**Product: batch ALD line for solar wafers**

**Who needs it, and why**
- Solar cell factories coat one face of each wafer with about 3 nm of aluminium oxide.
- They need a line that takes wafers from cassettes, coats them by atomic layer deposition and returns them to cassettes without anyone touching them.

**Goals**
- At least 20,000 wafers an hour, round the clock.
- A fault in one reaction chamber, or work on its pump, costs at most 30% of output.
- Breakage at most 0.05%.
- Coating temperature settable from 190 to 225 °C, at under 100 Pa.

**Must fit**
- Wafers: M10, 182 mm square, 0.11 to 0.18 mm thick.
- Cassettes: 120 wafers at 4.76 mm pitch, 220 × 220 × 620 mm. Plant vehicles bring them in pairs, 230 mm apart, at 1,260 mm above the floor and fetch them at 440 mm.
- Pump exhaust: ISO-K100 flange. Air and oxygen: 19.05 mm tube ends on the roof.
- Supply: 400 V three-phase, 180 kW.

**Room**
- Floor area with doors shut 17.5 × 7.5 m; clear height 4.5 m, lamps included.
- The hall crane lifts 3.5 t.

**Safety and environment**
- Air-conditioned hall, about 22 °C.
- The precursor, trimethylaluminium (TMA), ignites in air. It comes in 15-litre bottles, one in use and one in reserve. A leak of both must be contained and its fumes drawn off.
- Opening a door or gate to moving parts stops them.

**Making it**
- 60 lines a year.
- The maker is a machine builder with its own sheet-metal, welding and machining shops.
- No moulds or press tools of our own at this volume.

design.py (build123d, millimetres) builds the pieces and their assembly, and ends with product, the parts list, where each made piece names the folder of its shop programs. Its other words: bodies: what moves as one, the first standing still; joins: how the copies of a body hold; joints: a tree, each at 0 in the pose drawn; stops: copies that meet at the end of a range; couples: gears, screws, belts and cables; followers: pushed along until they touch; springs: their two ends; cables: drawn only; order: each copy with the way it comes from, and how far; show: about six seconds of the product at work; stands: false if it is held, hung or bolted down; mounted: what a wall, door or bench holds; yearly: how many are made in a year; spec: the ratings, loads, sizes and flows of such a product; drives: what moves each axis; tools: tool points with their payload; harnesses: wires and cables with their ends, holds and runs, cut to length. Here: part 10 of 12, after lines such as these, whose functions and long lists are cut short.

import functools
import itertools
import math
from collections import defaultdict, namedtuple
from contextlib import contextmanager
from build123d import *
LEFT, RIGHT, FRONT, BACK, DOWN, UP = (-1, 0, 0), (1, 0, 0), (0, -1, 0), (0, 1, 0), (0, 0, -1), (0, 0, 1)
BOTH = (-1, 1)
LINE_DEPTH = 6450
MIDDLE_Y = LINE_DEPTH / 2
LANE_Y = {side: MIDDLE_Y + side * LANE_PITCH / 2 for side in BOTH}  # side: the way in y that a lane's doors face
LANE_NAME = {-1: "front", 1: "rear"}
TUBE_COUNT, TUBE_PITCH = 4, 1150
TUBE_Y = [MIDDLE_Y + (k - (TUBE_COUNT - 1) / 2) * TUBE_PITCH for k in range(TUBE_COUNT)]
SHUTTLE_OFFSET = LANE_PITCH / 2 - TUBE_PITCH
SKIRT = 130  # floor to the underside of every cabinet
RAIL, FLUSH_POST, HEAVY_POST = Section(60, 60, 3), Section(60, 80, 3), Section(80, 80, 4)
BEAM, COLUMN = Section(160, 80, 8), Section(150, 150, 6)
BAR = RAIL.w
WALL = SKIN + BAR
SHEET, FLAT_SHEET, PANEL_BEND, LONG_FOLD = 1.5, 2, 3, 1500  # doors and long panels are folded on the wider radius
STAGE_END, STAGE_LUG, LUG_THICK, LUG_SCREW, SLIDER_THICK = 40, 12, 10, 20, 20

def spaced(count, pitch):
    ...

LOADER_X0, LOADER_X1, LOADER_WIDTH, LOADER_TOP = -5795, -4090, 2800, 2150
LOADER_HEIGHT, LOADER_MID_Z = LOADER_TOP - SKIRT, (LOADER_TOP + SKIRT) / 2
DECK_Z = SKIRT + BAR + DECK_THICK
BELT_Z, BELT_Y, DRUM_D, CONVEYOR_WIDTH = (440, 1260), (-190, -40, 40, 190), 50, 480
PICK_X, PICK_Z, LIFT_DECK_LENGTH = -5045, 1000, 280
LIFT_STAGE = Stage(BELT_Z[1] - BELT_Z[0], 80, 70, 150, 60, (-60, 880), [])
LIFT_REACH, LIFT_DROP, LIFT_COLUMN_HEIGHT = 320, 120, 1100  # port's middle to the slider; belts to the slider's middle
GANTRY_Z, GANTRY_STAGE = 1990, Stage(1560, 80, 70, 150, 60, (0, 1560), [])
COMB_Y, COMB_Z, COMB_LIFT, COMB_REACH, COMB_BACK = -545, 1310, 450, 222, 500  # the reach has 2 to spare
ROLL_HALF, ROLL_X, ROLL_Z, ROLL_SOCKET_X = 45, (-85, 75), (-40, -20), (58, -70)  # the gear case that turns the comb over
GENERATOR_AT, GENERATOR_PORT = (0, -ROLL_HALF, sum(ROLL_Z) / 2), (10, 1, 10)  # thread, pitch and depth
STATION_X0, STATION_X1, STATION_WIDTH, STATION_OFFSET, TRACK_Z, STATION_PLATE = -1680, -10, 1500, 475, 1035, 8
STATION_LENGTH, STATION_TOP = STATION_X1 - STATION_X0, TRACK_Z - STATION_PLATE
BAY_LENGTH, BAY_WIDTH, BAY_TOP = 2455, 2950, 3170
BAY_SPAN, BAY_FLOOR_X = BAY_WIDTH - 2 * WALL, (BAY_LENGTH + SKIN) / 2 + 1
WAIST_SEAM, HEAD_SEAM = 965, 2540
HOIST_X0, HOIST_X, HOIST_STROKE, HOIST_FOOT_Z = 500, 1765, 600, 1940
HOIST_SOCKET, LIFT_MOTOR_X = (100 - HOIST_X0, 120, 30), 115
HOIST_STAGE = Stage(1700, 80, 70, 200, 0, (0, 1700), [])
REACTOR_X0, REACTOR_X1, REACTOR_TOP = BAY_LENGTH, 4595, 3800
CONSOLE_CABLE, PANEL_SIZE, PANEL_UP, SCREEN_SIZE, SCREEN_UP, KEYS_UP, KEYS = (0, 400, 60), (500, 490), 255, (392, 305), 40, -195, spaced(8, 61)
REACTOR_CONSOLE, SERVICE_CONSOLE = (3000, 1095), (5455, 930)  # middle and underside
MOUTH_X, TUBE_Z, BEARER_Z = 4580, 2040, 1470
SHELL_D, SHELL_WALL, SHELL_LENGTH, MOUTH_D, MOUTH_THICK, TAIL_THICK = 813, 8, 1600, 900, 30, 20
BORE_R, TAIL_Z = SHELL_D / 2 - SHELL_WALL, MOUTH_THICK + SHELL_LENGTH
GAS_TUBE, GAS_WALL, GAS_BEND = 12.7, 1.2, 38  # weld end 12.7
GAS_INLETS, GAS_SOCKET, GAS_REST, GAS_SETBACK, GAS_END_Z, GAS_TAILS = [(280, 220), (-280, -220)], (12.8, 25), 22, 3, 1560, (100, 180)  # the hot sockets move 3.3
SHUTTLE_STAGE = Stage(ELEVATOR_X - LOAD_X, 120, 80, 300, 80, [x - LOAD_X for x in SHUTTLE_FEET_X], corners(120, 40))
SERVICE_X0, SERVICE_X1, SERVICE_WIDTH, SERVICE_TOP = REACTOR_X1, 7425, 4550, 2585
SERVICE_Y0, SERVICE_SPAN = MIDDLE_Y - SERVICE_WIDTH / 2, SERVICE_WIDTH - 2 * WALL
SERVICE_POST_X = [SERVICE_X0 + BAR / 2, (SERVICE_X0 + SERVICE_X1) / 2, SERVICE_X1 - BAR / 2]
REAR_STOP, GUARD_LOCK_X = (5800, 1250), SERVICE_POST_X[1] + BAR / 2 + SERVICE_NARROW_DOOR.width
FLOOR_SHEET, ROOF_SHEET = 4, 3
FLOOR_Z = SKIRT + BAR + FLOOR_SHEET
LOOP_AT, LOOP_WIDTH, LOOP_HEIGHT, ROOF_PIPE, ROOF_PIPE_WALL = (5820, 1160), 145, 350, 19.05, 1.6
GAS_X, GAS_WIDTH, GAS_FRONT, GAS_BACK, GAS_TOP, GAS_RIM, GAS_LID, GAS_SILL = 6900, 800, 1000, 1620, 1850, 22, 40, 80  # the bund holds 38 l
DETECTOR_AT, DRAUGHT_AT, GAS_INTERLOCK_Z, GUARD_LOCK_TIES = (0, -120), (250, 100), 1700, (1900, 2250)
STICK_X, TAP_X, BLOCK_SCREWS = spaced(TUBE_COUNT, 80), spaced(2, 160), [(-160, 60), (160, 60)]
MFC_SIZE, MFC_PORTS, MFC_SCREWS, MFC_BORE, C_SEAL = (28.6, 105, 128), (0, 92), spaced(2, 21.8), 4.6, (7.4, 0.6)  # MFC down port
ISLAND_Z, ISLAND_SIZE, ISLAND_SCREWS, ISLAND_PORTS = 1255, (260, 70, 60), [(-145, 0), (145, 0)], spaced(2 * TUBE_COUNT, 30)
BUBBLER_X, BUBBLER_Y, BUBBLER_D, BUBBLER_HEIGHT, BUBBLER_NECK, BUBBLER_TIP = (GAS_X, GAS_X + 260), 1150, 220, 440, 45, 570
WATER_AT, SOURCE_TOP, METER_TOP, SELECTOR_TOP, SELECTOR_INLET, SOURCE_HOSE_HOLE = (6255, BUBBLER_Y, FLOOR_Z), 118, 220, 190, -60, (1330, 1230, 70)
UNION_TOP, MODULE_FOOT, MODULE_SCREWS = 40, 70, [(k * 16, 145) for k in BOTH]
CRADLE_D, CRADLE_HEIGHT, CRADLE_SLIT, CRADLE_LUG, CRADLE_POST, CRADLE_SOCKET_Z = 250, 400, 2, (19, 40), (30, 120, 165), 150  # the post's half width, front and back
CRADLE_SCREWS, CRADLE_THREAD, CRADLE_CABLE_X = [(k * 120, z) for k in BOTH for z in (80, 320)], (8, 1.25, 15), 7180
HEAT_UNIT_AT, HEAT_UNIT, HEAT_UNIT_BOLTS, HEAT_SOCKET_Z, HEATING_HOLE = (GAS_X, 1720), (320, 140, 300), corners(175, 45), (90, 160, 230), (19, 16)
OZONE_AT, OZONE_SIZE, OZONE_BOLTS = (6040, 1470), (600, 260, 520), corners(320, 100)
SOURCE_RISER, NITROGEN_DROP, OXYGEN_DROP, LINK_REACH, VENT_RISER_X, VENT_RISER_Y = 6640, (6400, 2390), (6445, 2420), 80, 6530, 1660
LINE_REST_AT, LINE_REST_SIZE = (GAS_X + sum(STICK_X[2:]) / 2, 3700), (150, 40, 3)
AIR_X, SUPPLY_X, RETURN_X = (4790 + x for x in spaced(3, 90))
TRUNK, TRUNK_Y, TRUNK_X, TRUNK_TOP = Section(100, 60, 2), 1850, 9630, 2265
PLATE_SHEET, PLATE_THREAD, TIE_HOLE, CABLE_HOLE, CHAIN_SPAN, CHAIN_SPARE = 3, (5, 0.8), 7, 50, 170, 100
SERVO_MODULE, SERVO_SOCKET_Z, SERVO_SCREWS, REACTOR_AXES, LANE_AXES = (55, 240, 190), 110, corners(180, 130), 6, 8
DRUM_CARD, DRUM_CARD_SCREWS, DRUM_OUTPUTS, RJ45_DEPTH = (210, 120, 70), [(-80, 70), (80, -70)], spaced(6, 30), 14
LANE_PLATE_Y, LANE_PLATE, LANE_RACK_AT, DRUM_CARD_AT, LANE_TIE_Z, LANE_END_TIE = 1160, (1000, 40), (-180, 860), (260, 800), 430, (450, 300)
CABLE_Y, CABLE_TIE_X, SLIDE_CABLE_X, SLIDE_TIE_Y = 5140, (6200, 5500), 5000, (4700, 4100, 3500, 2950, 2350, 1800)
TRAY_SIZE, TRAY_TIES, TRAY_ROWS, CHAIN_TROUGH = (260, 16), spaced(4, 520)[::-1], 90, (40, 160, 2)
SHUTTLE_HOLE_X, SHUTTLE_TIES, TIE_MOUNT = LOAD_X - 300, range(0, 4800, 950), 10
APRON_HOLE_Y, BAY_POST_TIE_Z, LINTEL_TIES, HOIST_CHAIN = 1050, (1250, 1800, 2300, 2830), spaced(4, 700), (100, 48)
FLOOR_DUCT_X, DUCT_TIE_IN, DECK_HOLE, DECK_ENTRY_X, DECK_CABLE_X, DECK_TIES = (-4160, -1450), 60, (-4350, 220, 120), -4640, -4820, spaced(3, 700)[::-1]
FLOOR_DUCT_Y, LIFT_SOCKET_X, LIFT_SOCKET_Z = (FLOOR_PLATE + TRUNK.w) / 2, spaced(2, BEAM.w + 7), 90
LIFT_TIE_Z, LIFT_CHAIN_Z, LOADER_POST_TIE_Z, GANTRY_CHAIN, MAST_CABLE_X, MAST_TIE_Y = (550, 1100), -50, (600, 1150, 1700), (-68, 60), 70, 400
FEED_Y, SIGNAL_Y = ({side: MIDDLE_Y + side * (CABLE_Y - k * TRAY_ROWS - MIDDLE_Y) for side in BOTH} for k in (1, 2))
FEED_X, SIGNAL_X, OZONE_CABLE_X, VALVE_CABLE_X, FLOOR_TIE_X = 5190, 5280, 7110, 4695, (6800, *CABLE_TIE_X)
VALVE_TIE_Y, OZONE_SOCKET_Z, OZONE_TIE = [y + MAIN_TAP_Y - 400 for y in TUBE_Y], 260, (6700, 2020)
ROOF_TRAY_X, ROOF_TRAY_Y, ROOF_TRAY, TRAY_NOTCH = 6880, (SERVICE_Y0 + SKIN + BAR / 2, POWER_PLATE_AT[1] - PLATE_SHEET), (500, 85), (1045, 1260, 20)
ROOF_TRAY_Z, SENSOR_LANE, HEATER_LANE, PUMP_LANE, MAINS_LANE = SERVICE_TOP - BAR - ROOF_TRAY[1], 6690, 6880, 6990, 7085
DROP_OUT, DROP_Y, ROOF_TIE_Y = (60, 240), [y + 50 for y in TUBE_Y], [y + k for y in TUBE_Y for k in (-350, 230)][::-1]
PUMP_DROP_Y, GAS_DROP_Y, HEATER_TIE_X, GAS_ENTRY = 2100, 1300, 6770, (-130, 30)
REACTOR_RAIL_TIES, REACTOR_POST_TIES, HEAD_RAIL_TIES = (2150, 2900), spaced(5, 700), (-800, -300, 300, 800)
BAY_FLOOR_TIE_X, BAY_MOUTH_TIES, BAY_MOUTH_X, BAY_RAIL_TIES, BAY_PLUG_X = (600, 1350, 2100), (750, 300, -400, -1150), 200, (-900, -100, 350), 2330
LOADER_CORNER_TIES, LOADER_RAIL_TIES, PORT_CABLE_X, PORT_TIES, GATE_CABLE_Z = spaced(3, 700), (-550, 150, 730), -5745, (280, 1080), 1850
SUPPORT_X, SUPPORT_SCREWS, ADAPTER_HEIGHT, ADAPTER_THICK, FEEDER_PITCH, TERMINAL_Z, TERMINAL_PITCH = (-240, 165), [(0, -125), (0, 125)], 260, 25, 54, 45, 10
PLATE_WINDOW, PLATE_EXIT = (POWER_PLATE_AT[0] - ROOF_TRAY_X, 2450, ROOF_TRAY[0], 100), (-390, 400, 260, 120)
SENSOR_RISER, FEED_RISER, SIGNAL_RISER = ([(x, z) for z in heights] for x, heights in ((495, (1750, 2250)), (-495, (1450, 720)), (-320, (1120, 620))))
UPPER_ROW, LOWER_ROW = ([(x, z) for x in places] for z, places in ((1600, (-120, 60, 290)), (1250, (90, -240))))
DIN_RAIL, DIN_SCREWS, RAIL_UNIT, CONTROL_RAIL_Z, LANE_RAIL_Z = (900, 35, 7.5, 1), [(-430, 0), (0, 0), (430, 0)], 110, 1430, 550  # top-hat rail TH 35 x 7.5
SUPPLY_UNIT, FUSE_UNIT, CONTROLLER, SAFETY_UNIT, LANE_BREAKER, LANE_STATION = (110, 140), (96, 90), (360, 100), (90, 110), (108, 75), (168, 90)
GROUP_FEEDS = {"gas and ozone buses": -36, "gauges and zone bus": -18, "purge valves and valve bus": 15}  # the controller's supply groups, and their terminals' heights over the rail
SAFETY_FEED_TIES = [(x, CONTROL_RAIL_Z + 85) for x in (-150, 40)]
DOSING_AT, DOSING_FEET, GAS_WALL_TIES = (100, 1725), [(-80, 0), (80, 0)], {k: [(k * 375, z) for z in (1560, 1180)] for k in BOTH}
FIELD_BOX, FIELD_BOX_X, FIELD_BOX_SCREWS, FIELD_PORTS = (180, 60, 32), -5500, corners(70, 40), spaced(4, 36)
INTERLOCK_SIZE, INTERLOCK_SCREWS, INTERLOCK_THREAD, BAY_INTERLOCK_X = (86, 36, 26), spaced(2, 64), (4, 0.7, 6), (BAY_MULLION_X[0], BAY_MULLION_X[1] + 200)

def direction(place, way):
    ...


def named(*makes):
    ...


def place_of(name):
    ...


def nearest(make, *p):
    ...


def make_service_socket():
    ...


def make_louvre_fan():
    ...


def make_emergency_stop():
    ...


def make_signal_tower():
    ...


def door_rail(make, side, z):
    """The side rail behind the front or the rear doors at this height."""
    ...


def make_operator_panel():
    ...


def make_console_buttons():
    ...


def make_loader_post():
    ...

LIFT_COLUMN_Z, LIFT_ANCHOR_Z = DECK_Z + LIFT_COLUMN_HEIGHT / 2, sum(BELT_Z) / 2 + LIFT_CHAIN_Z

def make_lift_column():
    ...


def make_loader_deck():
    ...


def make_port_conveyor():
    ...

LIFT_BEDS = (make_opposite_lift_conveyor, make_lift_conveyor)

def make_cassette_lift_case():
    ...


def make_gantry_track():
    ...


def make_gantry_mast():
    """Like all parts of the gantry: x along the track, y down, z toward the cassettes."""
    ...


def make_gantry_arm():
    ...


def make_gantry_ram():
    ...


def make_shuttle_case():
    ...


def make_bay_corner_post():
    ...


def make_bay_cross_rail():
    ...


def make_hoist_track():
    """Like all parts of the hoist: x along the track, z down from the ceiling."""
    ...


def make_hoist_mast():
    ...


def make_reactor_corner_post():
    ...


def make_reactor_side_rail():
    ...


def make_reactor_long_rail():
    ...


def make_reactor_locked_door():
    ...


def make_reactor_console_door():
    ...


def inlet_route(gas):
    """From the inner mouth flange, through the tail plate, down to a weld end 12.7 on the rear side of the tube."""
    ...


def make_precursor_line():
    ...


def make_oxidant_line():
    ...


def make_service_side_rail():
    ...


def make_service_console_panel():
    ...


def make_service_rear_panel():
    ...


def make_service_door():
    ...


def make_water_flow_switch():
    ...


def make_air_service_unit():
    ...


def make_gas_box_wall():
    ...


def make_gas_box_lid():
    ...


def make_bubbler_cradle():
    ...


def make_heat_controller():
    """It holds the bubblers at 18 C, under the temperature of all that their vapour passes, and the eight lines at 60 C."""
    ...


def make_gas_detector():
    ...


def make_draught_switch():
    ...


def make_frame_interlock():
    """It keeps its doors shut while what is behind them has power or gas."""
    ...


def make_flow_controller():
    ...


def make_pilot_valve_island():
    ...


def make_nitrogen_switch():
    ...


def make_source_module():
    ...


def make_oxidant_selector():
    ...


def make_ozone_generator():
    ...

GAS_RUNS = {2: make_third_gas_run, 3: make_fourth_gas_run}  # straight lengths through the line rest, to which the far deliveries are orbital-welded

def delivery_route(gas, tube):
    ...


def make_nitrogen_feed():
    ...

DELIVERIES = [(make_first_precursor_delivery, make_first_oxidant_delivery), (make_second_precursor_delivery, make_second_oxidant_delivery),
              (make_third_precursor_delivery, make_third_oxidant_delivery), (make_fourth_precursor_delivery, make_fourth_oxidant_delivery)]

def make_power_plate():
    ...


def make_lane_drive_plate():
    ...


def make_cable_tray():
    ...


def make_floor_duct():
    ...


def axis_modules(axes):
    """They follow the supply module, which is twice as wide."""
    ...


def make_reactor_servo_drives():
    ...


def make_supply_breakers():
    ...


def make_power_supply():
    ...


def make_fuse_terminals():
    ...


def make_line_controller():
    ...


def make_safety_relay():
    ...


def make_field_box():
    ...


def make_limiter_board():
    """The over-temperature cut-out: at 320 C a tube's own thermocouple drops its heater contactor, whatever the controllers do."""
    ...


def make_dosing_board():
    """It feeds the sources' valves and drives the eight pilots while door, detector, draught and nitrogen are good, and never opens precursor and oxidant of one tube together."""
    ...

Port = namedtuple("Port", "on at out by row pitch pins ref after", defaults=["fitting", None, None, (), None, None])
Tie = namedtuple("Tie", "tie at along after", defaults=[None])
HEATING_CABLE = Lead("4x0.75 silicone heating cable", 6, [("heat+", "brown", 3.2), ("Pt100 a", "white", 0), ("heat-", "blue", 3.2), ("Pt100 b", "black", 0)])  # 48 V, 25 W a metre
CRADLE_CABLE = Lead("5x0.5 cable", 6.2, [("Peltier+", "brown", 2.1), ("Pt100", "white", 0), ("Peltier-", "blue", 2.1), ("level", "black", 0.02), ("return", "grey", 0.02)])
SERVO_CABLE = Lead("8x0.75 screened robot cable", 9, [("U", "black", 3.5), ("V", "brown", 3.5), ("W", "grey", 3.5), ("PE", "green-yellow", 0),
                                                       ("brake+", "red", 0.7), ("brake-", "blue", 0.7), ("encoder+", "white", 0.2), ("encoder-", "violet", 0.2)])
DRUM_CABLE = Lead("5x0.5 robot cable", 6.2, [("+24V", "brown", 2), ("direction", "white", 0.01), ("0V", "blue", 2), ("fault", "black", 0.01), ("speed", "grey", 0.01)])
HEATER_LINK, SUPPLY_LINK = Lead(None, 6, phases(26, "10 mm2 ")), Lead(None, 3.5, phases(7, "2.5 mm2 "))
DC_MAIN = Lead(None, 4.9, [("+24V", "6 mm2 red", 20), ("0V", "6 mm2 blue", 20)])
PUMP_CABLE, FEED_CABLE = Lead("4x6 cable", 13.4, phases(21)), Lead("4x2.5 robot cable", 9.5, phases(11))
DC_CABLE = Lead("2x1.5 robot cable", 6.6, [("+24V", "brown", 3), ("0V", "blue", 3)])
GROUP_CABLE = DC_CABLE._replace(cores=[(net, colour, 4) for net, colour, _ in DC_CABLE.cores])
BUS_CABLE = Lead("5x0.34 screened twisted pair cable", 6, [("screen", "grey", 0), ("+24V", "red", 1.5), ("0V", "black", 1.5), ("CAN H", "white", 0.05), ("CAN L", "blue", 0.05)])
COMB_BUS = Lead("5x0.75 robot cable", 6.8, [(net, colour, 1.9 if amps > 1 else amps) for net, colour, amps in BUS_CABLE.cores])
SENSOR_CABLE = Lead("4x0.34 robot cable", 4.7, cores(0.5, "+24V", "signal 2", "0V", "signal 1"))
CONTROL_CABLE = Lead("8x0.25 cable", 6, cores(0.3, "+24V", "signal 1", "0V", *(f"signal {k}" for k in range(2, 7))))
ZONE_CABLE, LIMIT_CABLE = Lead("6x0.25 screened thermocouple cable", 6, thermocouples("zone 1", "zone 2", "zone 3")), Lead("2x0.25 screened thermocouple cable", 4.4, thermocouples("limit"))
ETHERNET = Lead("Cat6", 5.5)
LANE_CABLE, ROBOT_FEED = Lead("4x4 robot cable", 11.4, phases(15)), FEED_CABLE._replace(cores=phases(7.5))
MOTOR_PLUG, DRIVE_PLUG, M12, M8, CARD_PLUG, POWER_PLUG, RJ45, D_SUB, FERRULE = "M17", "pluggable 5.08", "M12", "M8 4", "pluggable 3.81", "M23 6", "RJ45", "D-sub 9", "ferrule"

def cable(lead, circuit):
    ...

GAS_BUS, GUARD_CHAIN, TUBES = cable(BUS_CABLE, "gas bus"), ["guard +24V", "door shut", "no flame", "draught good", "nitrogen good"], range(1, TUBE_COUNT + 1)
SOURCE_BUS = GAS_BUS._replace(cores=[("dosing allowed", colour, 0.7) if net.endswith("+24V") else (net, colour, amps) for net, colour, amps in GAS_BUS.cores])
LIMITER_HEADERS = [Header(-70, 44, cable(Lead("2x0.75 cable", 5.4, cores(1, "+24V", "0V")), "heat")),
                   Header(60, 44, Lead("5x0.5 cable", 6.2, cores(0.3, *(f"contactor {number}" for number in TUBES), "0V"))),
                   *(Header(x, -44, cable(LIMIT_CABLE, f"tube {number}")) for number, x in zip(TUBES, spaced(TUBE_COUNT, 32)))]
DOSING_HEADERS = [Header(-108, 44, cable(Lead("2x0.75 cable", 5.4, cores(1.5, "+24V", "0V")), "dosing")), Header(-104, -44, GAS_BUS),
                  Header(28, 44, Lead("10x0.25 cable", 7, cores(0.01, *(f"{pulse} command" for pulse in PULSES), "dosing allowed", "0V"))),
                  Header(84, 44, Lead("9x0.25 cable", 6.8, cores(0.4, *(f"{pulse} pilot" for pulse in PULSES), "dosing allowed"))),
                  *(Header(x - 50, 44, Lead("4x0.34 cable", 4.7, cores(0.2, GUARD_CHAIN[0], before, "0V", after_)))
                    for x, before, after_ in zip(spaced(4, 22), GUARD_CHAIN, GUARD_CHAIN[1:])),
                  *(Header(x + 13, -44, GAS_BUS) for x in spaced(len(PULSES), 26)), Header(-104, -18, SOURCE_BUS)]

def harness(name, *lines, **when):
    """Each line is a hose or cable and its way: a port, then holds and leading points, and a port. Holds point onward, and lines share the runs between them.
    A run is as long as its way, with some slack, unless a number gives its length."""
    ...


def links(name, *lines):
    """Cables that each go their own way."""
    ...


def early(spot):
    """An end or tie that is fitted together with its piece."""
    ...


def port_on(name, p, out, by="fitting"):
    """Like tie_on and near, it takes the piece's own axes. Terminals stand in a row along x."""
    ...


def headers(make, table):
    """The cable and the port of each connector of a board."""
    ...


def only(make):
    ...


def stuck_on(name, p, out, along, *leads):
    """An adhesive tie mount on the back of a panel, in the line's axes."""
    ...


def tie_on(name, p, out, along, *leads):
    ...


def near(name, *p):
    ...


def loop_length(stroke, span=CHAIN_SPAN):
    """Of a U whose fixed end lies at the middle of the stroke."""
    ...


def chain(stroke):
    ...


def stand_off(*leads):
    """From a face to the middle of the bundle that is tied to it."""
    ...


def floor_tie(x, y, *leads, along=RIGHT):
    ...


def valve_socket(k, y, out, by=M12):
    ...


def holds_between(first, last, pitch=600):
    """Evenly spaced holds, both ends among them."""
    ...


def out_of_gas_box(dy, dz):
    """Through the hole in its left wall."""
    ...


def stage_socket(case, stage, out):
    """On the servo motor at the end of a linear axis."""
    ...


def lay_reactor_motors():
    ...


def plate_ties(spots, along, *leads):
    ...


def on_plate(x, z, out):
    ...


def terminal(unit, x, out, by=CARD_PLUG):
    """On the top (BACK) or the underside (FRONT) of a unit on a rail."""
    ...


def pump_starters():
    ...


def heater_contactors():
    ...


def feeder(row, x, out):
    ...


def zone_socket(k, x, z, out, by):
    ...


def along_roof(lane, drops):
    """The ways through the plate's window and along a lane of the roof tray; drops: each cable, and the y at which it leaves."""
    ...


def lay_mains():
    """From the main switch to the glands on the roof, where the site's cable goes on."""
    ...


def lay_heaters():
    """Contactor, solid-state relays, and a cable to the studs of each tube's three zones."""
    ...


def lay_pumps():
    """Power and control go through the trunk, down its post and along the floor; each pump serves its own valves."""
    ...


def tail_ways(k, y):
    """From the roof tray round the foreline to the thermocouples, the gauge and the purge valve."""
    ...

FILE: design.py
def lay_roof_signals():
    """The tubes' sensors, the gas box and the door's fans."""
    fuses, controller, safety = map(only, (make_fuse_terminals, make_line_controller, make_safety_relay))
    limits, (supply, bus, commands, *_) = headers(make_limiter_board, LIMITER_HEADERS)[2:], headers(make_dosing_board, DOSING_HEADERS)
    rising = [*[SENSOR_CABLE, SENSOR_CABLE, LIMIT_CABLE] * TUBE_COUNT, DC_CABLE, DC_CABLE, BUS_CABLE, BUS_CABLE, CONTROL_CABLE]
    row = [plate_ties([spot], RIGHT, *rising[-count:])[0] for spot, count in zip(UPPER_ROW, (3, 8, 14))]
    riser, slots = plate_ties(SENSOR_RISER, BACK, *rising), iter(spaced(12, 30))

    def up_from(port):
        return [port, *(tie for tie in row if tie.at[0] < port.at[0] - 40), *riser]

    lines = []
    for k, (y, (limit, header)) in enumerate(zip(TUBE_Y, limits)):
        starts = [(cable(ZONE_CABLE, f"tube {k + 1}"), [zone_socket(k, -20, 135, BACK, CARD_PLUG)]), (limit, [header, near(header.on, 60, 50, 85), *riser]),
                  *((cable(SENSOR_CABLE, f"{word} {k + 1}"), up_from(terminal(controller, next(slots), BACK))) for word in ("gauge", "purge"))]
        lines += [(*start, DROP_Y[k], [*way, early(end)]) for start, (*way, end) in zip(starts, tail_ways(k, y))]
    drop, lid = (SENSOR_LANE, GAS_DROP_Y, ROOF_TRAY_Z - 15), only(make_gas_box_lid)
    inward = [drop, near(lid, *GAS_ENTRY, 120), near(lid, *GAS_ENTRY, -30), stuck_on(lid, near(lid, GAS_ENTRY[0], GAS_ENTRY[1] + 130, -FLAT_SHEET), DOWN, BACK, DC_CABLE, BUS_CABLE, CONTROL_CABLE)]
    starts = terminal(safety, 25, BACK), terminal(controller, next(slots), BACK), terminal(controller, 152, BACK)
    lines += [(lead, up_from(start), GAS_DROP_Y, [*inward, header]) for start, (lead, header) in zip(starts, (supply, bus, commands))]
    fans, hinge = named(make_louvre_fan), SERVICE_POST_X[2] - BAR / 2
    fixed = stuck_on(named(make_service_side_rail)[3], (hinge - 160, SERVICE_Y0 + 50, SERVICE_TOP - BAR), DOWN, RIGHT, DC_CABLE)
    moving = stuck_on(only(make_service_door), (hinge - 110, SERVICE_Y0 + SHEET, 2292), BACK, LEFT, DC_CABLE)
    lines.append((cable(DC_CABLE, "fan"), up_from(terminal(fuses, 35, BACK)), GAS_DROP_Y,
                  [drop, (ROOF_TRAY_X, 1150, ROOF_TRAY_Z - 40), (hinge - 215, 1020, ROOF_TRAY_Z - 20), fixed, (hinge - 40, SERVICE_Y0 + 60, 2420), moving,
                   port_on(fans[1], (102.4, 0, -25), RIGHT, "lead")]))
    ways = along_roof(SENSOR_LANE, [(lead, y) for lead, _, y, _ in lines])
    zone_bus = cable(BUS_CABLE, "zone bus")
    harness("Roof signals", *((lead, *start, *way, *end) for (lead, start, _, end), way in zip(lines, ways)),
            (zone_bus, *up_from(terminal(controller, next(slots), BACK)), on_plate(470, 2370, 80), zone_socket(-1, 25, 135, BACK, CARD_PLUG)))
    harness("Fan link", (cable(DC_CABLE, "fan"), port_on(fans[1], (-102.4, 0, -25), LEFT, "lead"), port_on(fans[0], (102.4, 0, -25), RIGHT, CARD_PLUG)))
    harness("Pump bus", (zone_bus, zone_socket(0, -30, 140, FRONT, CARD_PLUG), on_plate(-20, 1950, 180), port_on(pump_starters(), (-81, 45, 120), UP, CARD_PLUG)))


def lay_panel_links():
    """The controller, each of its three groups and the safety relay have a fuse of their own. The safety relay feeds the limiter board, and this the heaters' contactors."""
    supply, fuses, controller, safety, drives = map(only, (make_power_supply, make_fuse_terminals, make_line_controller, make_safety_relay, make_reactor_servo_drives))
    (heat, heat_in), (coils, coils_out), *_ = headers(make_limiter_board, LIMITER_HEADERS)
    z = CONTROL_RAIL_Z
    links("Panel link",
          (cable(SUPPLY_LINK, "supply"), feeder(only(make_supply_breakers), 2 * FEEDER_PITCH, FRONT), terminal(supply, -25, BACK, FERRULE)),
          (DC_MAIN, terminal(supply, 20, FRONT, FERRULE), terminal(fuses, -35, FRONT, FERRULE)),
          (cable(DC_CABLE, "controller"), terminal(fuses, 0, BACK), on_plate(-235, z + 95, 130), port_on(controller, (-165, 0, CONTROLLER[1]), UP, CARD_PLUG)),
          (cable(BUS_CABLE, "safety bus"), port_on(controller, (105, -20, CONTROLLER[1]), UP, CARD_PLUG), port_on(safety, (-11, -20, SAFETY_UNIT[1]), UP, CARD_PLUG)),
          (heat, port_on(safety, (33, 0, SAFETY_UNIT[1]), UP, CARD_PLUG), on_plate(275, z + 35, 150), heat_in),
          (coils, coils_out, port_on(heater_contactors(), (80, -ADAPTER_HEIGHT / 2, 14), FRONT, CARD_PLUG)),
          (ETHERNET, terminal(controller, 165, FRONT, RJ45), on_plate(140, 1160, 205), on_plate(130, 1070, 225), drive_bus(drives, axis_modules(REACTOR_AXES)[0], 12)))
    mounts = [stuck_on(only(make_power_plate), on_plate(*p, 0), BACK, LEFT, GROUP_CABLE) for p in SAFETY_FEED_TIES]
    links("Fused feed",
          *((cable(GROUP_CABLE, group), port_on(fuses, (18, y, FUSE_UNIT[1]), UP, CARD_PLUG), port_on(controller, (-105, y, CONTROLLER[1]), UP, CARD_PLUG)) for group, y in GROUP_FEEDS.items()),
          (cable(GROUP_CABLE, "safety"), terminal(fuses, 18, BACK), *mounts, terminal(safety, -25, BACK)))


def lay_dosing_board():
    """From the board to the pilots, the four switches, the flow controllers and the sources."""
    wall, (pilots, *rest) = only(make_gas_box_wall), headers(make_dosing_board, DOSING_HEADERS)[3:]
    (door_, flame, draught, nitrogen), meters, (_, sources) = rest[:4], rest[4:-1], rest[-1]
    left, right = ([early(tie_on(wall, (*p, 0), UP, FRONT, *leads)) for p in GAS_WALL_TIES[k]] for k, leads in zip(BOTH, ([SENSOR_CABLE], [GAS_BUS] * TUBE_COUNT)))
    sockets = [port_on(meter, (0, MFC_PORTS[1] / 2, MFC_SIZE[2] + 6), UP, D_SUB) for meter in named(make_flow_controller)]
    harness("Precursor flow controllers", *((*header, *right, near(wall, 378, 1100, 60), near(wall, 330, 1060, 150), early(socket)) for header, socket in zip(meters[TUBE_COUNT:], sockets)))
    links("Oxidant flow controller", *((*header, socket) for header, socket in zip(meters, sockets[TUBE_COUNT:])))
    harness("Pilot valves", (*pilots, near(wall, 230, 1650, 130), near(wall, 200, ISLAND_Z + 80, 120), port_on(only(make_pilot_valve_island), (130, 0, 20), UP, D_SUB)))
    links("Gas box switch",
          (*door_, near(wall, -300, 1740, 300), early(port_on(named(make_frame_interlock)[1], (0, -INTERLOCK_SIZE[1] / 2, 13), FRONT, M12))),
          (*flame, port_on(only(make_gas_detector), (0, -45, 25), FRONT, M12)),
          (*draught, port_on(only(make_draught_switch), (-28, 0, 42), LEFT, M8)),
          (*nitrogen, near(wall, -200, 1790, 60), near(wall, -365, 1720, 20), *left, near(wall, -385, 980, 20), early(port_on(only(make_nitrogen_switch), (0, 0, 138), UP, M8))))
    rising = [early(Tie(only(make_nitrogen_feed), (NITROGEN_DROP[0], LOOP_AT[1] - ROOF_PIPE / 2 - stand_off(SENSOR_CABLE), z), UP)) for z in GUARD_LOCK_TIES]
    harness("Guard lock", (cable(SENSOR_CABLE, "service doors"), port_on(named(make_frame_interlock)[1], (0, 0, 0), DOWN, M12), *rising,
                           near(only(make_frame_interlock), -130, -50, 100), interlock_socket(only(make_frame_interlock), LEFT)))
    duty, spare, water = ([early(port_on(module, (-BUBBLER_NECK - 20, 0, METER_TOP - dz), LEFT, M12)) for dz in (25, 60)] for module in named(make_source_module))
    links("Source bus",
          (SOURCE_BUS, sources, near(wall, 20, 1680, 330), near(wall, 80, 1200, 470), spare[0]),
          (SOURCE_BUS, spare[1], near(spare[1].on, -170, -90, 160), near(duty[1].on, 0, -110, 160), near(duty[1].on, -160, -80, 160), duty[1]),
          (SOURCE_BUS, duty[0], *out_of_gas_box(0, -15), near(water[0].on, -150, 90, 330), water[0]),
          (SOURCE_BUS, water[1], near(water[1].on, -165, 70, 150), near(water[1].on, -30, 110, 120), near(water[1].on, 45, 130, 85),
           early(port_on(only(make_oxidant_selector), (0, SELECTOR_INLET - 20, UNION_TOP + 25), FRONT, M12))))


def along_floor(x, row, every, front):
    """The ties from the power plate to the rear, and on to the front, end of the floor; every and front: the cables on these stretches."""
    rear = [floor_tie(u, row[1], *every, along=LEFT) for u in FLOOR_TIE_X]
    return {1: rear, -1: [*rear, (x + 40, row[1] - 50, FLOOR_Z + 15), *(floor_tie(x, v, *front, along=FRONT) for v in SLIDE_TIE_Y)]}


def through_reactor(side, row, *leads):
    """Under the headers, and along the reactor's tray."""
    channel, y = named(make_cable_tray)[side > 0], row[side]
    return [(RETURN_X + 130, y, FLOOR_Z + 15), (AIR_X - 60, y, FLOOR_Z + 18), *(tie_on(channel, (u, y - FEED_Y[side], 0), UP, LEFT, *leads) for u in TRAY_TIES),
            near(channel, TRAY_TIES[-1] - 170, y - FEED_Y[side], 18)]


def lane_plug(side, row, out):
    """The lanes part from the reactor at a pair of plugs on the bay's floor."""
    by, d = (POWER_PLUG, 28) if row is FEED_Y else (M12, 15)
    return Port(None, (BAY_PLUG_X, row[side], SKIRT + BAR + ROOF_SHEET + d / 2 + 0.5), out, by)


def ozone_socket(z, by):
    return port_on(only(make_ozone_generator), (OZONE_SIZE[0] / 2 - 50, OZONE_SIZE[1] / 2, OZONE_SOCKET_Z + z), BACK, by)

def lay_feeds():
    """400 V for both lanes, the reactor's drives and the ozone generator, whose bus cable goes the same way."""
    front, rear, ozone, drives = (feeder(only(make_supply_breakers), x, FRONT) for x in spaced(5, FEEDER_PITCH)[:4])
    high, low = (plate_ties([spot], FRONT, *[LANE_CABLE] * 2, *[FEED_CABLE] * count)[0] for spot, count in zip(FEED_RISER, (2, 1)))
    down = [high, low, on_plate(-470, PLATE_EXIT[1] + 30, 15), on_plate(-440, PLATE_EXIT[1] - 40, -60)]
    floor = along_floor(FEED_X, FEED_Y, [LANE_CABLE] * 2, [LANE_CABLE])
    across = [floor_tie(OZONE_CABLE_X, v, FEED_CABLE, BUS_CABLE, along=FRONT) for v in SLIDE_TIE_Y[:-1]] + [floor_tie(*OZONE_TIE, FEED_CABLE, BUS_CABLE, along=LEFT)]
    harness("Feeds", *((cable(LANE_CABLE, f"{LANE_NAME[side]} lane"), start, *down, *floor[side], *through_reactor(side, FEED_Y, LANE_CABLE), lane_plug(side, FEED_Y, RIGHT))
                       for side, start in zip(BOTH, (front, rear))),
            (cable(FEED_CABLE, "ozone"), ozone, *down, *across, ozone_socket(-11, MOTOR_PLUG)),
            (cable(BUS_CABLE, "ozone bus"), port_on(only(make_line_controller), (-165, -35, CONTROLLER[1]), UP, CARD_PLUG), on_plate(-260, 1330, 140), on_plate(-440, 1150, 60),
             *down[1:], *across, ozone_socket(14, M12)),
            (cable(FEED_CABLE, "drives"), drives, high, on_plate(-440, 950, 60), on_plate(-150, 770, 90), drive_supply(only(make_reactor_servo_drives), REACTOR_AXES)))


def heating_way(gas, tube):
    """Under a delivery line and up beside it to the tail plate, tied on both sides of each bend."""
    delivery, inlet = only(DELIVERIES[tube][gas]), named((make_precursor_line, make_oxidant_line)[gas])[tube]
    (start, *bends, _), off, way = delivery_route(gas, tube), GAS_TUBE / 2 + stand_off(HEATING_CABLE), []
    route = [Vector(p) for p in ((start[0], HEAT_UNIT_AT[1] + 100, start[2]), *bends, *(near(inlet, *p) for p in inlet_route(gas)[-2:0:-1]))][tube == 0:]
    legs = [(a, (b - a).normalized(), (b - a).length, Vector(DOWN if b.Z == start[2] else LEFT)) for a, b in zip(route, route[1:])]
    for (a, along, length, side), (_, before, _, its_side) in zip(legs, legs[:1] + legs):
        if before != along:
            way.append(tuple(a + (along - before) * GAS_BEND * (1 - math.sqrt(0.5)) + (side + its_side).normalized() * (off + 2)))
        for p in (a + along * s for s in holds_between(2 * GAS_BEND, length - 2 * GAS_BEND)):
            if way and isinstance(way[-1], Tie) and way[-1].at[1] < LINE_REST_AT[1] < p.Y:
                way.append((p.X, LINE_REST_AT[1], p.Z - HEATING_HOLE[0]))
            line = inlet if p.Z > GAS_END_Z else delivery if p.Y > start[1] else named(GAS_RUNS[tube])[gas]
            way.append(early(Tie(line, tuple(p + side * off), tuple(along))))
    tip = route[-1] - along * 1.5 * off  # under its end seal the heating cores are spliced, and the other two meet the Pt100
    return [*way, Port(None, (MOUTH_X + TAIL_Z + TAIL_THICK + 25, tip.Y, tip.Z), LEFT, "splice")]


def lay_source_heating():
    """The heat controller takes power and bus from the ozone generator's loop-through sockets, and serves the three cradles and the eight lines."""
    unit, generator, wall, (w, _, h) = only(make_heat_controller), only(make_ozone_generator), only(make_gas_box_wall), HEAT_UNIT
    left, right = ([early(port_on(unit, (k * w / 2, y, z), (k, 0, 0), by)) for y, z, by in zip(ys, HEAT_SOCKET_Z, (MOTOR_PLUG, M12, M12))] for k, ys in ((-1, (30, 30, -30)), (1, (30,) * 3)))
    loops = [port_on(generator, (OZONE_SIZE[0] / 2 - 50, OZONE_SIZE[1] / 2, z), BACK, port.by) for z, port in zip(HEAT_SOCKET_Z, left[:2])]
    links("Heat controller", *((cable(lead, word), early(loop), port) for lead, word, loop, port in zip((FEED_CABLE, BUS_CABLE), ("ozone", "ozone bus"), loops, left)))
    duty, spare, water = (early(port_on(cradle, (CRADLE_POST[0], MODULE_SCREWS[0][1], CRADLE_SOCKET_Z), RIGHT, M12)) for cradle in named(make_bubbler_cradle))
    ways = [[port, *((CRADLE_CABLE_X, GAS_BACK + y, port.at[2]) for y in (50, -50)), tuple(Vector(end.at) + (85, 60, 0)), end] for port, end in zip(right[1:], (duty, spare))]
    ways.append([left[2], (GAS_X - GAS_WIDTH / 2, left[2].at[1] - 15, left[2].at[2]), early(stuck_on(wall, (GAS_X - GAS_WIDTH / 2, GAS_BACK - 100, left[2].at[2]), LEFT, FRONT, CRADLE_CABLE)), water])
    links("Cradle", *((cable(CRADLE_CABLE, f"cradle {n}"), *way) for n, way in enumerate(ways, 1)))
    links("Line heating", *((cable(HEATING_CABLE, f"line {gas + 1}{tube + 1}"), early(port_on(unit, (x + 20 * gas, 25 - 50 * gas, h), UP, M12)), *heating_way(gas, tube))
                            for gas in range(2) for tube, x in enumerate(STICK_X)))


def drive_supply(rack_, axes):
    return port_on(rack_, (axis_modules(axes)[0] - 1.5 * SERVO_MODULE[0], -SERVO_MODULE[1] / 2, SERVO_SOCKET_Z), FRONT, DRIVE_PLUG)


def drive_bus(rack_, x, y):
    return port_on(rack_, (x, y, SERVO_MODULE[2] - RJ45_DEPTH), UP, RJ45)


def interlock_socket(switch, out):
    """out is in the line's axes."""
    end = out[0] * direction(place_of(switch), RIGHT)[0]
    return port_on(switch, (end * INTERLOCK_SIZE[0] / 2, 0, INTERLOCK_SIZE[2] / 2), (end, 0, 0), M12)


def console_ways(panel, stop, x, y, z):
    """Through the hole behind a console at x, y, z to its computer's supply and Ethernet, and to its stop button."""
    inward = [(x - 10, y + 25, z + CONSOLE_CABLE[1]), (x, y - 25, z + CONSOLE_CABLE[1])]
    ports = [*(port_on(panel, (u, -110, -45), DOWN, by) for u, by in ((40, CARD_PLUG), (10, RJ45))), port_on(stop, (0, 0, -40), DOWN, M12)]
    return [[*inward, early(port)] for port in ports]


def reactor_ways(side, *leads):
    """Along the rail to the corner post, and up it; gives the way to each of the post's ties, and that to the doors' interlock."""
    n, outward = side > 0, (side, 0, 0)
    rail, post, head = only(make_reactor_long_rail), named(make_reactor_corner_post)[n], door_rail(make_reactor_side_rail, side, HEAD_SEAM)
    foot = [*through_reactor(side, SIGNAL_Y, ETHERNET, *leads), near(rail, side * 1830, -10, 60), near(rail, side * 1990, 0, 60), *(early(tie_on(rail, (side * y, 0, BAR / 2), UP, outward, *leads)) for y in REACTOR_RAIL_TIES),
            near(rail, side * 3080, 0, 80)]
    ties = [tie_on(post, (z, 0, WALL / 2), UP, RIGHT, *leads[k:] or leads[-1:]) for k, z in enumerate(REACTOR_POST_TIES)]
    guard = [near(head, -1000, -side * 60, -150), *(tie_on(head, (x, 0, -BAR / 2), DOWN, RIGHT, CONTROL_CABLE) for x in HEAD_RAIL_TIES[:2]), interlock_socket(named(make_frame_interlock)[3 + n], LEFT)]
    return [[*foot, *ties[:k + 1]] for k in range(len(ties))], [*foot, *ties[:3], *guard]


def lay_floor_signals():
    """Lanes, consoles, service sockets, the valve blocks' bus, the reactor's interlocks and tower, and the stop buttons."""
    fuses, controller, safety = map(only, (make_fuse_terminals, make_line_controller, make_safety_relay))
    front = [ETHERNET, ETHERNET, DC_CABLE, SENSOR_CABLE, CONTROL_CABLE]
    crossing = [*front, ETHERNET, ETHERNET, ETHERNET, DC_CABLE, SENSOR_CABLE]
    every = [*crossing, ETHERNET, CONTROL_CABLE, SENSOR_CABLE, SENSOR_CABLE, BUS_CABLE]
    row = [plate_ties([spot], LEFT, *every[-count:])[0] for spot, count in zip(LOWER_ROW, (5, 13))]
    down = [*plate_ties(SIGNAL_RISER, FRONT, *every), on_plate(-320, PLATE_EXIT[1] + 30, 15), on_plate(-300, PLATE_EXIT[1] - 40, -60)]
    floor, slots = along_floor(SIGNAL_X, SIGNAL_Y, every, crossing), iter(spaced(12, 26))

    def down_from(unit, x, by=CARD_PLUG):
        port = terminal(unit, x, FRONT, by)
        return [port, *(tie for tie in row if tie.at[0] > port.at[0] + 40), *down]

    (to_front, front_guard), (to_rear, rear_guard) = reactor_ways(-1, *front), reactor_ways(1, CONTROL_CABLE, SENSOR_CABLE)
    panels, sockets, hinge, wall = named(make_operator_panel), named(make_service_socket), REACTOR_X0 + HEAVY_POST.w, SERVICE_Y0 + SHEET
    service = [*floor[-1], (SIGNAL_X + 20, wall + 550, FLOOR_Z + 25), (SIGNAL_X + 80, wall + 130, FLOOR_Z + 70), *(stuck_on(only(make_service_console_panel), (SIGNAL_X + 120, wall, z), BACK, UP, *front[:4]) for z in (550, 1100))]
    upper = [*floor[-1], *to_front[1], (hinge, 110, 1480), stuck_on(only(make_reactor_console_door), (hinge + 220, SHEET, 1495), BACK, RIGHT, *front[1:4])]
    lower = [*floor[-1], *to_front[0], (hinge, 110, 820), stuck_on(only(make_reactor_locked_door), (hinge + 200, SHEET, 850), BACK, RIGHT, ETHERNET)]
    consoles = [[[*way, *end] for end in console_ways(panel, button, x, y, z)]
                for way, panel, button, (x, z), y in zip((service, upper), panels, named(make_emergency_stop)[1:], (SERVICE_CONSOLE, REACTOR_CONSOLE), (SERVICE_Y0, 0))]
    network = [*([*floor[side], *through_reactor(side, SIGNAL_Y, ETHERNET, *leads), lane_plug(side, SIGNAL_Y, RIGHT)] for side, leads in zip(BOTH, (front, (CONTROL_CABLE, SENSOR_CABLE)))),
               *(ways[1] for ways in consoles), *([*way, port_on(socket, (0, 0, -16), DOWN, RJ45)] for way, socket in zip((service, lower), sockets))]
    tower, rear = only(make_signal_tower), MIDDLE_Y + SERVICE_WIDTH / 2 - SHEET
    stop = [*floor[1][:2], (REAR_STOP[0] + 60, rear - 180, FLOOR_Z + 50), *(stuck_on(only(make_service_rear_panel), (REAR_STOP[0], rear, z), FRONT, UP, SENSOR_CABLE) for z in (550, 1000))]
    harness("Floor signals", *((ETHERNET, *down_from(controller, next(slots), RJ45), *way) for way in network),
            *((cable(DC_CABLE, f"console {k}"), *down_from(fuses, x), *ways[0]) for k, x, ways in zip((1, 2), (0, 25), consoles)),
            *((cable(CONTROL_CABLE, f"reactor {LANE_NAME[side]} doors"), *down_from(safety, x), *floor[side], *way) for side, x, way in ((-1, -28, front_guard), (1, 5, rear_guard))),
            *((cable(SENSOR_CABLE, f"console {k} stop"), port_on(safety, (x, -44, SAFETY_UNIT[1]), UP, CARD_PLUG), near(safety, x, -100, 160), near(safety, x - 30, -170, 60), *row, *down, *ways[2])
              for k, x, ways in zip((1, 2), (11, 34), consoles)),
            (cable(SENSOR_CABLE, "rear stop"), *down_from(safety, 33), *stop, port_on(only(make_emergency_stop), (0, 0, -40), DOWN, M12)),
            (cable(SENSOR_CABLE, "reactor tower"), *down_from(controller, next(slots)), *floor[1], *to_rear[3], (hinge + 25, LINE_DEPTH - 110, BAY_TOP), to_rear[4][-1],
             port_on(tower, (0, 0, -12), DOWN, M12)),
            (cable(BUS_CABLE, "valve bus"), *down_from(controller, next(slots)), *floor[1], (RETURN_X + 130, SIGNAL_Y[1] + 40, FLOOR_Z + 10), (AIR_X - 60, CABLE_Y + 60, FLOOR_Z + 15),
             *from_below(valve_socket(-1, 48, LEFT))[1:]))
    links("Console buttons", *((cable(SENSOR_CABLE, f"console {k} buttons"), early(port_on(bar, (-150, 0, -17), DOWN, "lead")), near(panel, -150, KEYS_UP + 10, -75),
                                early(port_on(panel, (-150, -130, -45), DOWN, CARD_PLUG))) for k, (bar, panel) in enumerate(zip(named(make_console_buttons), panels), 1)))


def from_below(port):
    """From under the air header to a socket on its side."""
    x, y, z = port.at
    return [(VALVE_CABLE_X, y + 70, FLOOR_Z + 12), (x - 50, y + 5, FLOOR_Z + 15), (x - 85, y, (FLOOR_Z + z) / 2), port]


def lay_valve_bus():
    """From block to block, and on to the air's dump valve; each block reads its tube's flow switch."""
    onward = [port_on(only(make_air_service_unit), (-15, 65, 62), LEFT, M12), *(valve_socket(k, 48, LEFT) for k in range(TUBE_COUNT - 1))]
    links("Valve bus", *((cable(BUS_CABLE, "valve bus"), valve_socket(k, -48, LEFT), early(floor_tie(VALVE_CABLE_X, y, BUS_CABLE, along=FRONT)), *from_below(port))
                         for k, (y, port) in enumerate(zip(VALVE_TIE_Y, onward))))
    links("Flow switch", *((cable(SENSOR_CABLE, f"water {k + 1}"), valve_socket(k, 45, RIGHT, M8), near(switch, -70, 40, 160), early(port_on(switch, (0, 0, 132), UP, M8)))
                           for k, switch in enumerate(named(make_water_flow_switch))))


def lay_reactor_cables():
    for lay in (lay_reactor_motors, lay_mains, lay_heaters, lay_pumps, lay_roof_signals, lay_panel_links, lay_dosing_board, lay_feeds, lay_source_heating,
                lay_floor_signals, lay_valve_bus):
        lay()


def in_lane(side, x, y, z):
    return x, LANE_Y[side] - side * y, z


def bay_ways(side):
    """The shuttle's cable runs along its case; the hoist's rise behind the post at the aisle and cross behind the lintel."""
    n, pair, x = side > 0, [SERVO_CABLE] * 2, (STATION_X0 + STATION_X1) / 2
    board, case, lintel = named(make_lane_drive_plate)[n], named(make_shuttle_case)[n], nearest(make_bay_cross_rail, 0, LANE_Y[side], BAY_TOP)
    post, track, mast = named(make_bay_corner_post)[1 + n], named(make_hoist_track)[n], named(make_hoist_mast)[n]
    flank, motor = (SHUTTLE_STAGE.width / 2 + TIE_MOUNT, SHUTTLE_STAGE.height / 2), stage_socket(case, SHUTTLE_STAGE, BACK)
    shuttle = [in_lane(side, x - 40, LANE_PLATE_Y - 110, LANE_TIE_Z - 130), in_lane(side, SHUTTLE_HOLE_X, SHUTTLE_OFFSET + 150, LANE_TIE_Z),
               in_lane(side, SHUTTLE_HOLE_X - 15, SHUTTLE_OFFSET, STATION_TOP - 100), in_lane(side, SHUTTLE_HOLE_X + 10, SHUTTLE_OFFSET, TRACK_Z + 40), near(case, -210, 90, 70),
               *(tie_on(case, (u, *flank), BACK, RIGHT, SERVO_CABLE) for u in SHUTTLE_TIES), tuple(Vector(motor.at) + (-80, 135, 0)), motor]
    behind, wall, hole_z, (lane, z) = BAR + stand_off(*pair), BAY_SPAN / 2, (SKIRT + TRACK_Z - BAR) / 2, HOIST_CHAIN
    rising = [Tie(post, in_lane(side, behind, wall + WALL / 2, height), UP) for height in BAY_POST_TIE_Z]
    trunk = [early(Tie(board, in_lane(side, x + LANE_END_TIE[0], LANE_PLATE_Y - stand_off(*pair), LANE_END_TIE[1]), RIGHT)), in_lane(side, -100, APRON_HOLE_Y, hole_z - 30),
             in_lane(side, 90, APRON_HOLE_Y + 20, hole_z + 30), in_lane(side, 90, wall - 35, WAIST_SEAM), *rising[:-1], in_lane(side, behind + 10, wall - 22, HEAD_SEAM), rising[-1],
             in_lane(side, behind + 5, wall - 50, BAY_TOP - 100), *(Tie(lintel, in_lane(side, behind, y, BAY_TOP - BAR / 2), (0, side, 0)) for y in LINTEL_TIES[:1:-1])]
    return {"shuttle": shuttle,
            "hoist travel": [*trunk, early(port_on(track, (HOIST_SOCKET[0], side * HOIST_SOCKET[1], HOIST_SOCKET[2]), (0, side, 0), MOTOR_PLUG))],
            "hoist lift": [*trunk, near(track, 160 - HOIST_X0, side * 150, 10), *(tie_on(track, (u, side * lane, z), DOWN, RIGHT, SERVO_CABLE) for u in (0, HOIST_STAGE.stroke / 2)),
                           *chain(HOIST_STAGE.stroke), early(tie_on(mast, (0, lane + CHAIN_SPAN, z), DOWN, (side, 0, 0), SERVO_CABLE)),
                           near(mast, -115 * side, 310, 100), near(mast, -75 * side, 360, 220), near(mast, 60 * side, 420, 235),
                           port_on(mast, (LIFT_MOTOR_X * side, SHUTTLE_OFFSET - 30, 215), FRONT, MOTOR_PLUG)]}


def gantry_ways(side):
    """Up the rear post to the track's motor and shelf, through the flat chain to the mast, and through the hanging chain to the arm."""
    last = [SERVO_CABLE, COMB_BUS]
    n, pair, (y, z), stroke, face = side > 0, [SERVO_CABLE, *last], GANTRY_CHAIN, GANTRY_STAGE.stroke, GANTRY_STAGE.height + SLIDER_THICK + 70
    post, (track, mast, arm) = named(make_loader_post)[2 * n + 1], (named(make)[n] for make in (make_gantry_track, make_gantry_mast, make_gantry_arm))
    riser = [(DECK_ENTRY_X - 100, LANE_Y[side] + 1170, DECK_Z + 40), (DECK_ENTRY_X + 50, LANE_Y[side] + 1270, DECK_Z + 60), (LOADER_X1 - 90, LANE_Y[side] + 1295, DECK_Z + 180),
             *(tie_on(post, (height - LOADER_MID_Z, 0, -BAR / 2), DOWN, RIGHT, SERVO_CABLE, *pair) for height in LOADER_POST_TIE_Z)]
    carried = [*riser, near(track, stroke + 510, 110, 30), near(track, stroke + 400, y - 10, z), *(tie_on(track, (x, y, z), FRONT, LEFT, *pair) for x in (stroke + 70, stroke / 2)),
               *chain(stroke), tie_on(mast, (0, y, z + CHAIN_SPAN), FRONT, LEFT, *pair)]
    hanging = [*carried, near(mast, 160, -20, 220), near(mast, 140, 190, 190), *(tie_on(mast, (MAST_CABLE_X, v, face), UP, BACK, *last) for v in (MAST_TIE_Y, GANTRY_Z - COMB_Z)),
               loop_length(COMB_LIFT), near(arm, MAST_CABLE_X, 245, face + CHAIN_SPAN / 2), tie_on(arm, (MAST_CABLE_X, 0, face + CHAIN_SPAN), UP, FRONT, *last)]
    return {"comb travel": [*riser, near(track, stroke + 430, 190, 0), near(track, stroke + 290, 200, 30), stage_socket(track, GANTRY_STAGE, BACK)],
            "comb lift": [*carried, near(mast, 115, -40, 275), near(mast, 100, 80, 305), port_on(mast, (80, 105, face - 5), UP, MOTOR_PLUG)],
            "comb reach": [*hanging, near(arm, MAST_CABLE_X, -190, face + CHAIN_SPAN + 10), port_on(arm, (0, -84, COMB_BACK - 125), FRONT, MOTOR_PLUG)],
            "comb bus": [*hanging, 600, near(arm, MAST_CABLE_X + 5, -290, COMB_BACK - 90), roll_socket(side, 0, M12)]}


def roll_socket(side, k, by):
    """The bus comes in at the first; the second feeds and reads the vacuum generator."""
    return port_on(named(make_gantry_ram)[side > 0], (ROLL_SOCKET_X[k], *GENERATOR_AT[1:]), FRONT, by)


def loader_ways(side):
    """Through the floor duct, up through the deck and across it; gives the ways of the servo motors, of the drum motors, and of the comb's and the field box's cables."""
    n, outward, port_cables = side > 0, (0, side, 0), [SERVO_CABLE, *[DRUM_CABLE] * 3]
    duct, deck = named(make_floor_duct)[n], named(make_loader_deck)[n]
    every, beyond = [*port_cables * 2, *[SERVO_CABLE] * 3, COMB_BUS, BUS_CABLE], [*[SERVO_CABLE] * 3 * n, *port_cables, DRUM_CABLE, DRUM_CABLE]
    mouth, end = (tie_on(duct, (x, 0, TRUNK.h / 2 - TRUNK.wall), DOWN, LEFT, *every) for x in spaced(2, FLOOR_DUCT_X[0] - FLOOR_DUCT_X[1] + 2 * DUCT_TIE_IN))
    trunk = [in_lane(side, FLOOR_DUCT_X[1] + 560, FLOOR_DUCT_Y + 20, 220), in_lane(side, FLOOR_DUCT_X[1] + 330, FLOOR_DUCT_Y, 45), mouth, {"in": duct}, end,
             in_lane(side, DECK_HOLE[0] + 80, FLOOR_DUCT_Y, 70), in_lane(side, DECK_HOLE[0] - 50, FLOOR_DUCT_Y, DECK_Z + 40),
             Tie(deck, in_lane(side, DECK_ENTRY_X, FLOOR_DUCT_Y, DECK_Z + stand_off(*every)), LEFT)]
    ties = [Tie(deck, in_lane(side, DECK_CABLE_X, y, DECK_Z + stand_off(*beyond[:len(beyond) - 2 * k])), outward) for k, y in enumerate(DECK_TIES)]
    servos = {axis: [*trunk, *ties * n, *way] for axis, way in gantry_ways(side).items()}
    drums = {}
    for number, k in enumerate(BOTH):
        stand, column, case = (named(make)[2 * n + number] for make in (make_port_conveyor, make_lift_column, make_cassette_lift_case))
        bed = named(LIFT_BEDS[number])[n]
        outer, x = k == side, LIFT_SOCKET_X[number]
        for level, z in (("lower", 60), ("upper", 100)):
            drums[f"port {number + 1} {level} belt"] = [*trunk, *ties[:1 + outer], port_on(stand, (-40, -k * (CONVEYOR_WIDTH / 2 + 40), z), RIGHT, M12)]
        anchor = tie_on(column, (LIFT_ANCHOR_Z - LIFT_COLUMN_Z, -k * BEAM.w / 2, 0), (0, -k, 0), LEFT, DRUM_CABLE)
        moving = tie_on(bed, (x, LIFT_REACH, LIFT_CHAIN_Z), BACK, UP, DRUM_CABLE)
        rising = [*trunk, *ties * outer, near(column, 70 - LIFT_COLUMN_HEIGHT / 2, -k * 130, -80),
                  *(tie_on(column, (z - LIFT_COLUMN_Z, 0, -BEAM.h / 2), DOWN, RIGHT, SERVO_CABLE, DRUM_CABLE) for z in LIFT_TIE_Z)]
        servos[f"port {number + 1} lift"] = [*rising, near(column, LIFT_COLUMN_HEIGHT / 2, 0, -70), stage_socket(case, LIFT_STAGE, DOWN)]
        drums[f"port {number + 1} lift belt"] = [*rising, near(column, 450, -k * 65, -65), near(column, 340, -k * 110, -20), anchor,
                                                 loop_length(LIFT_STAGE.stroke, abs(anchor.at[1] - moving.at[1])), near(bed, x, LIFT_REACH + 65, -440),
                                                 moving, port_on(bed, (x, LIFT_REACH + 10, LIFT_SOCKET_Z), DOWN, M12)]
    box = [*trunk, ties[0], in_lane(side, DECK_CABLE_X - 50, PORT_TIES[0] + 60, DECK_Z + 15), stuck_on(deck, in_lane(side, PICK_X, PORT_TIES[0], DECK_Z), UP, LEFT, BUS_CABLE),
           port_on(named(make_field_box)[n], (FIELD_BOX[0] / 2, 0, 16), RIGHT, M12)]
    return servos, drums, servos.pop("comb bus"), box
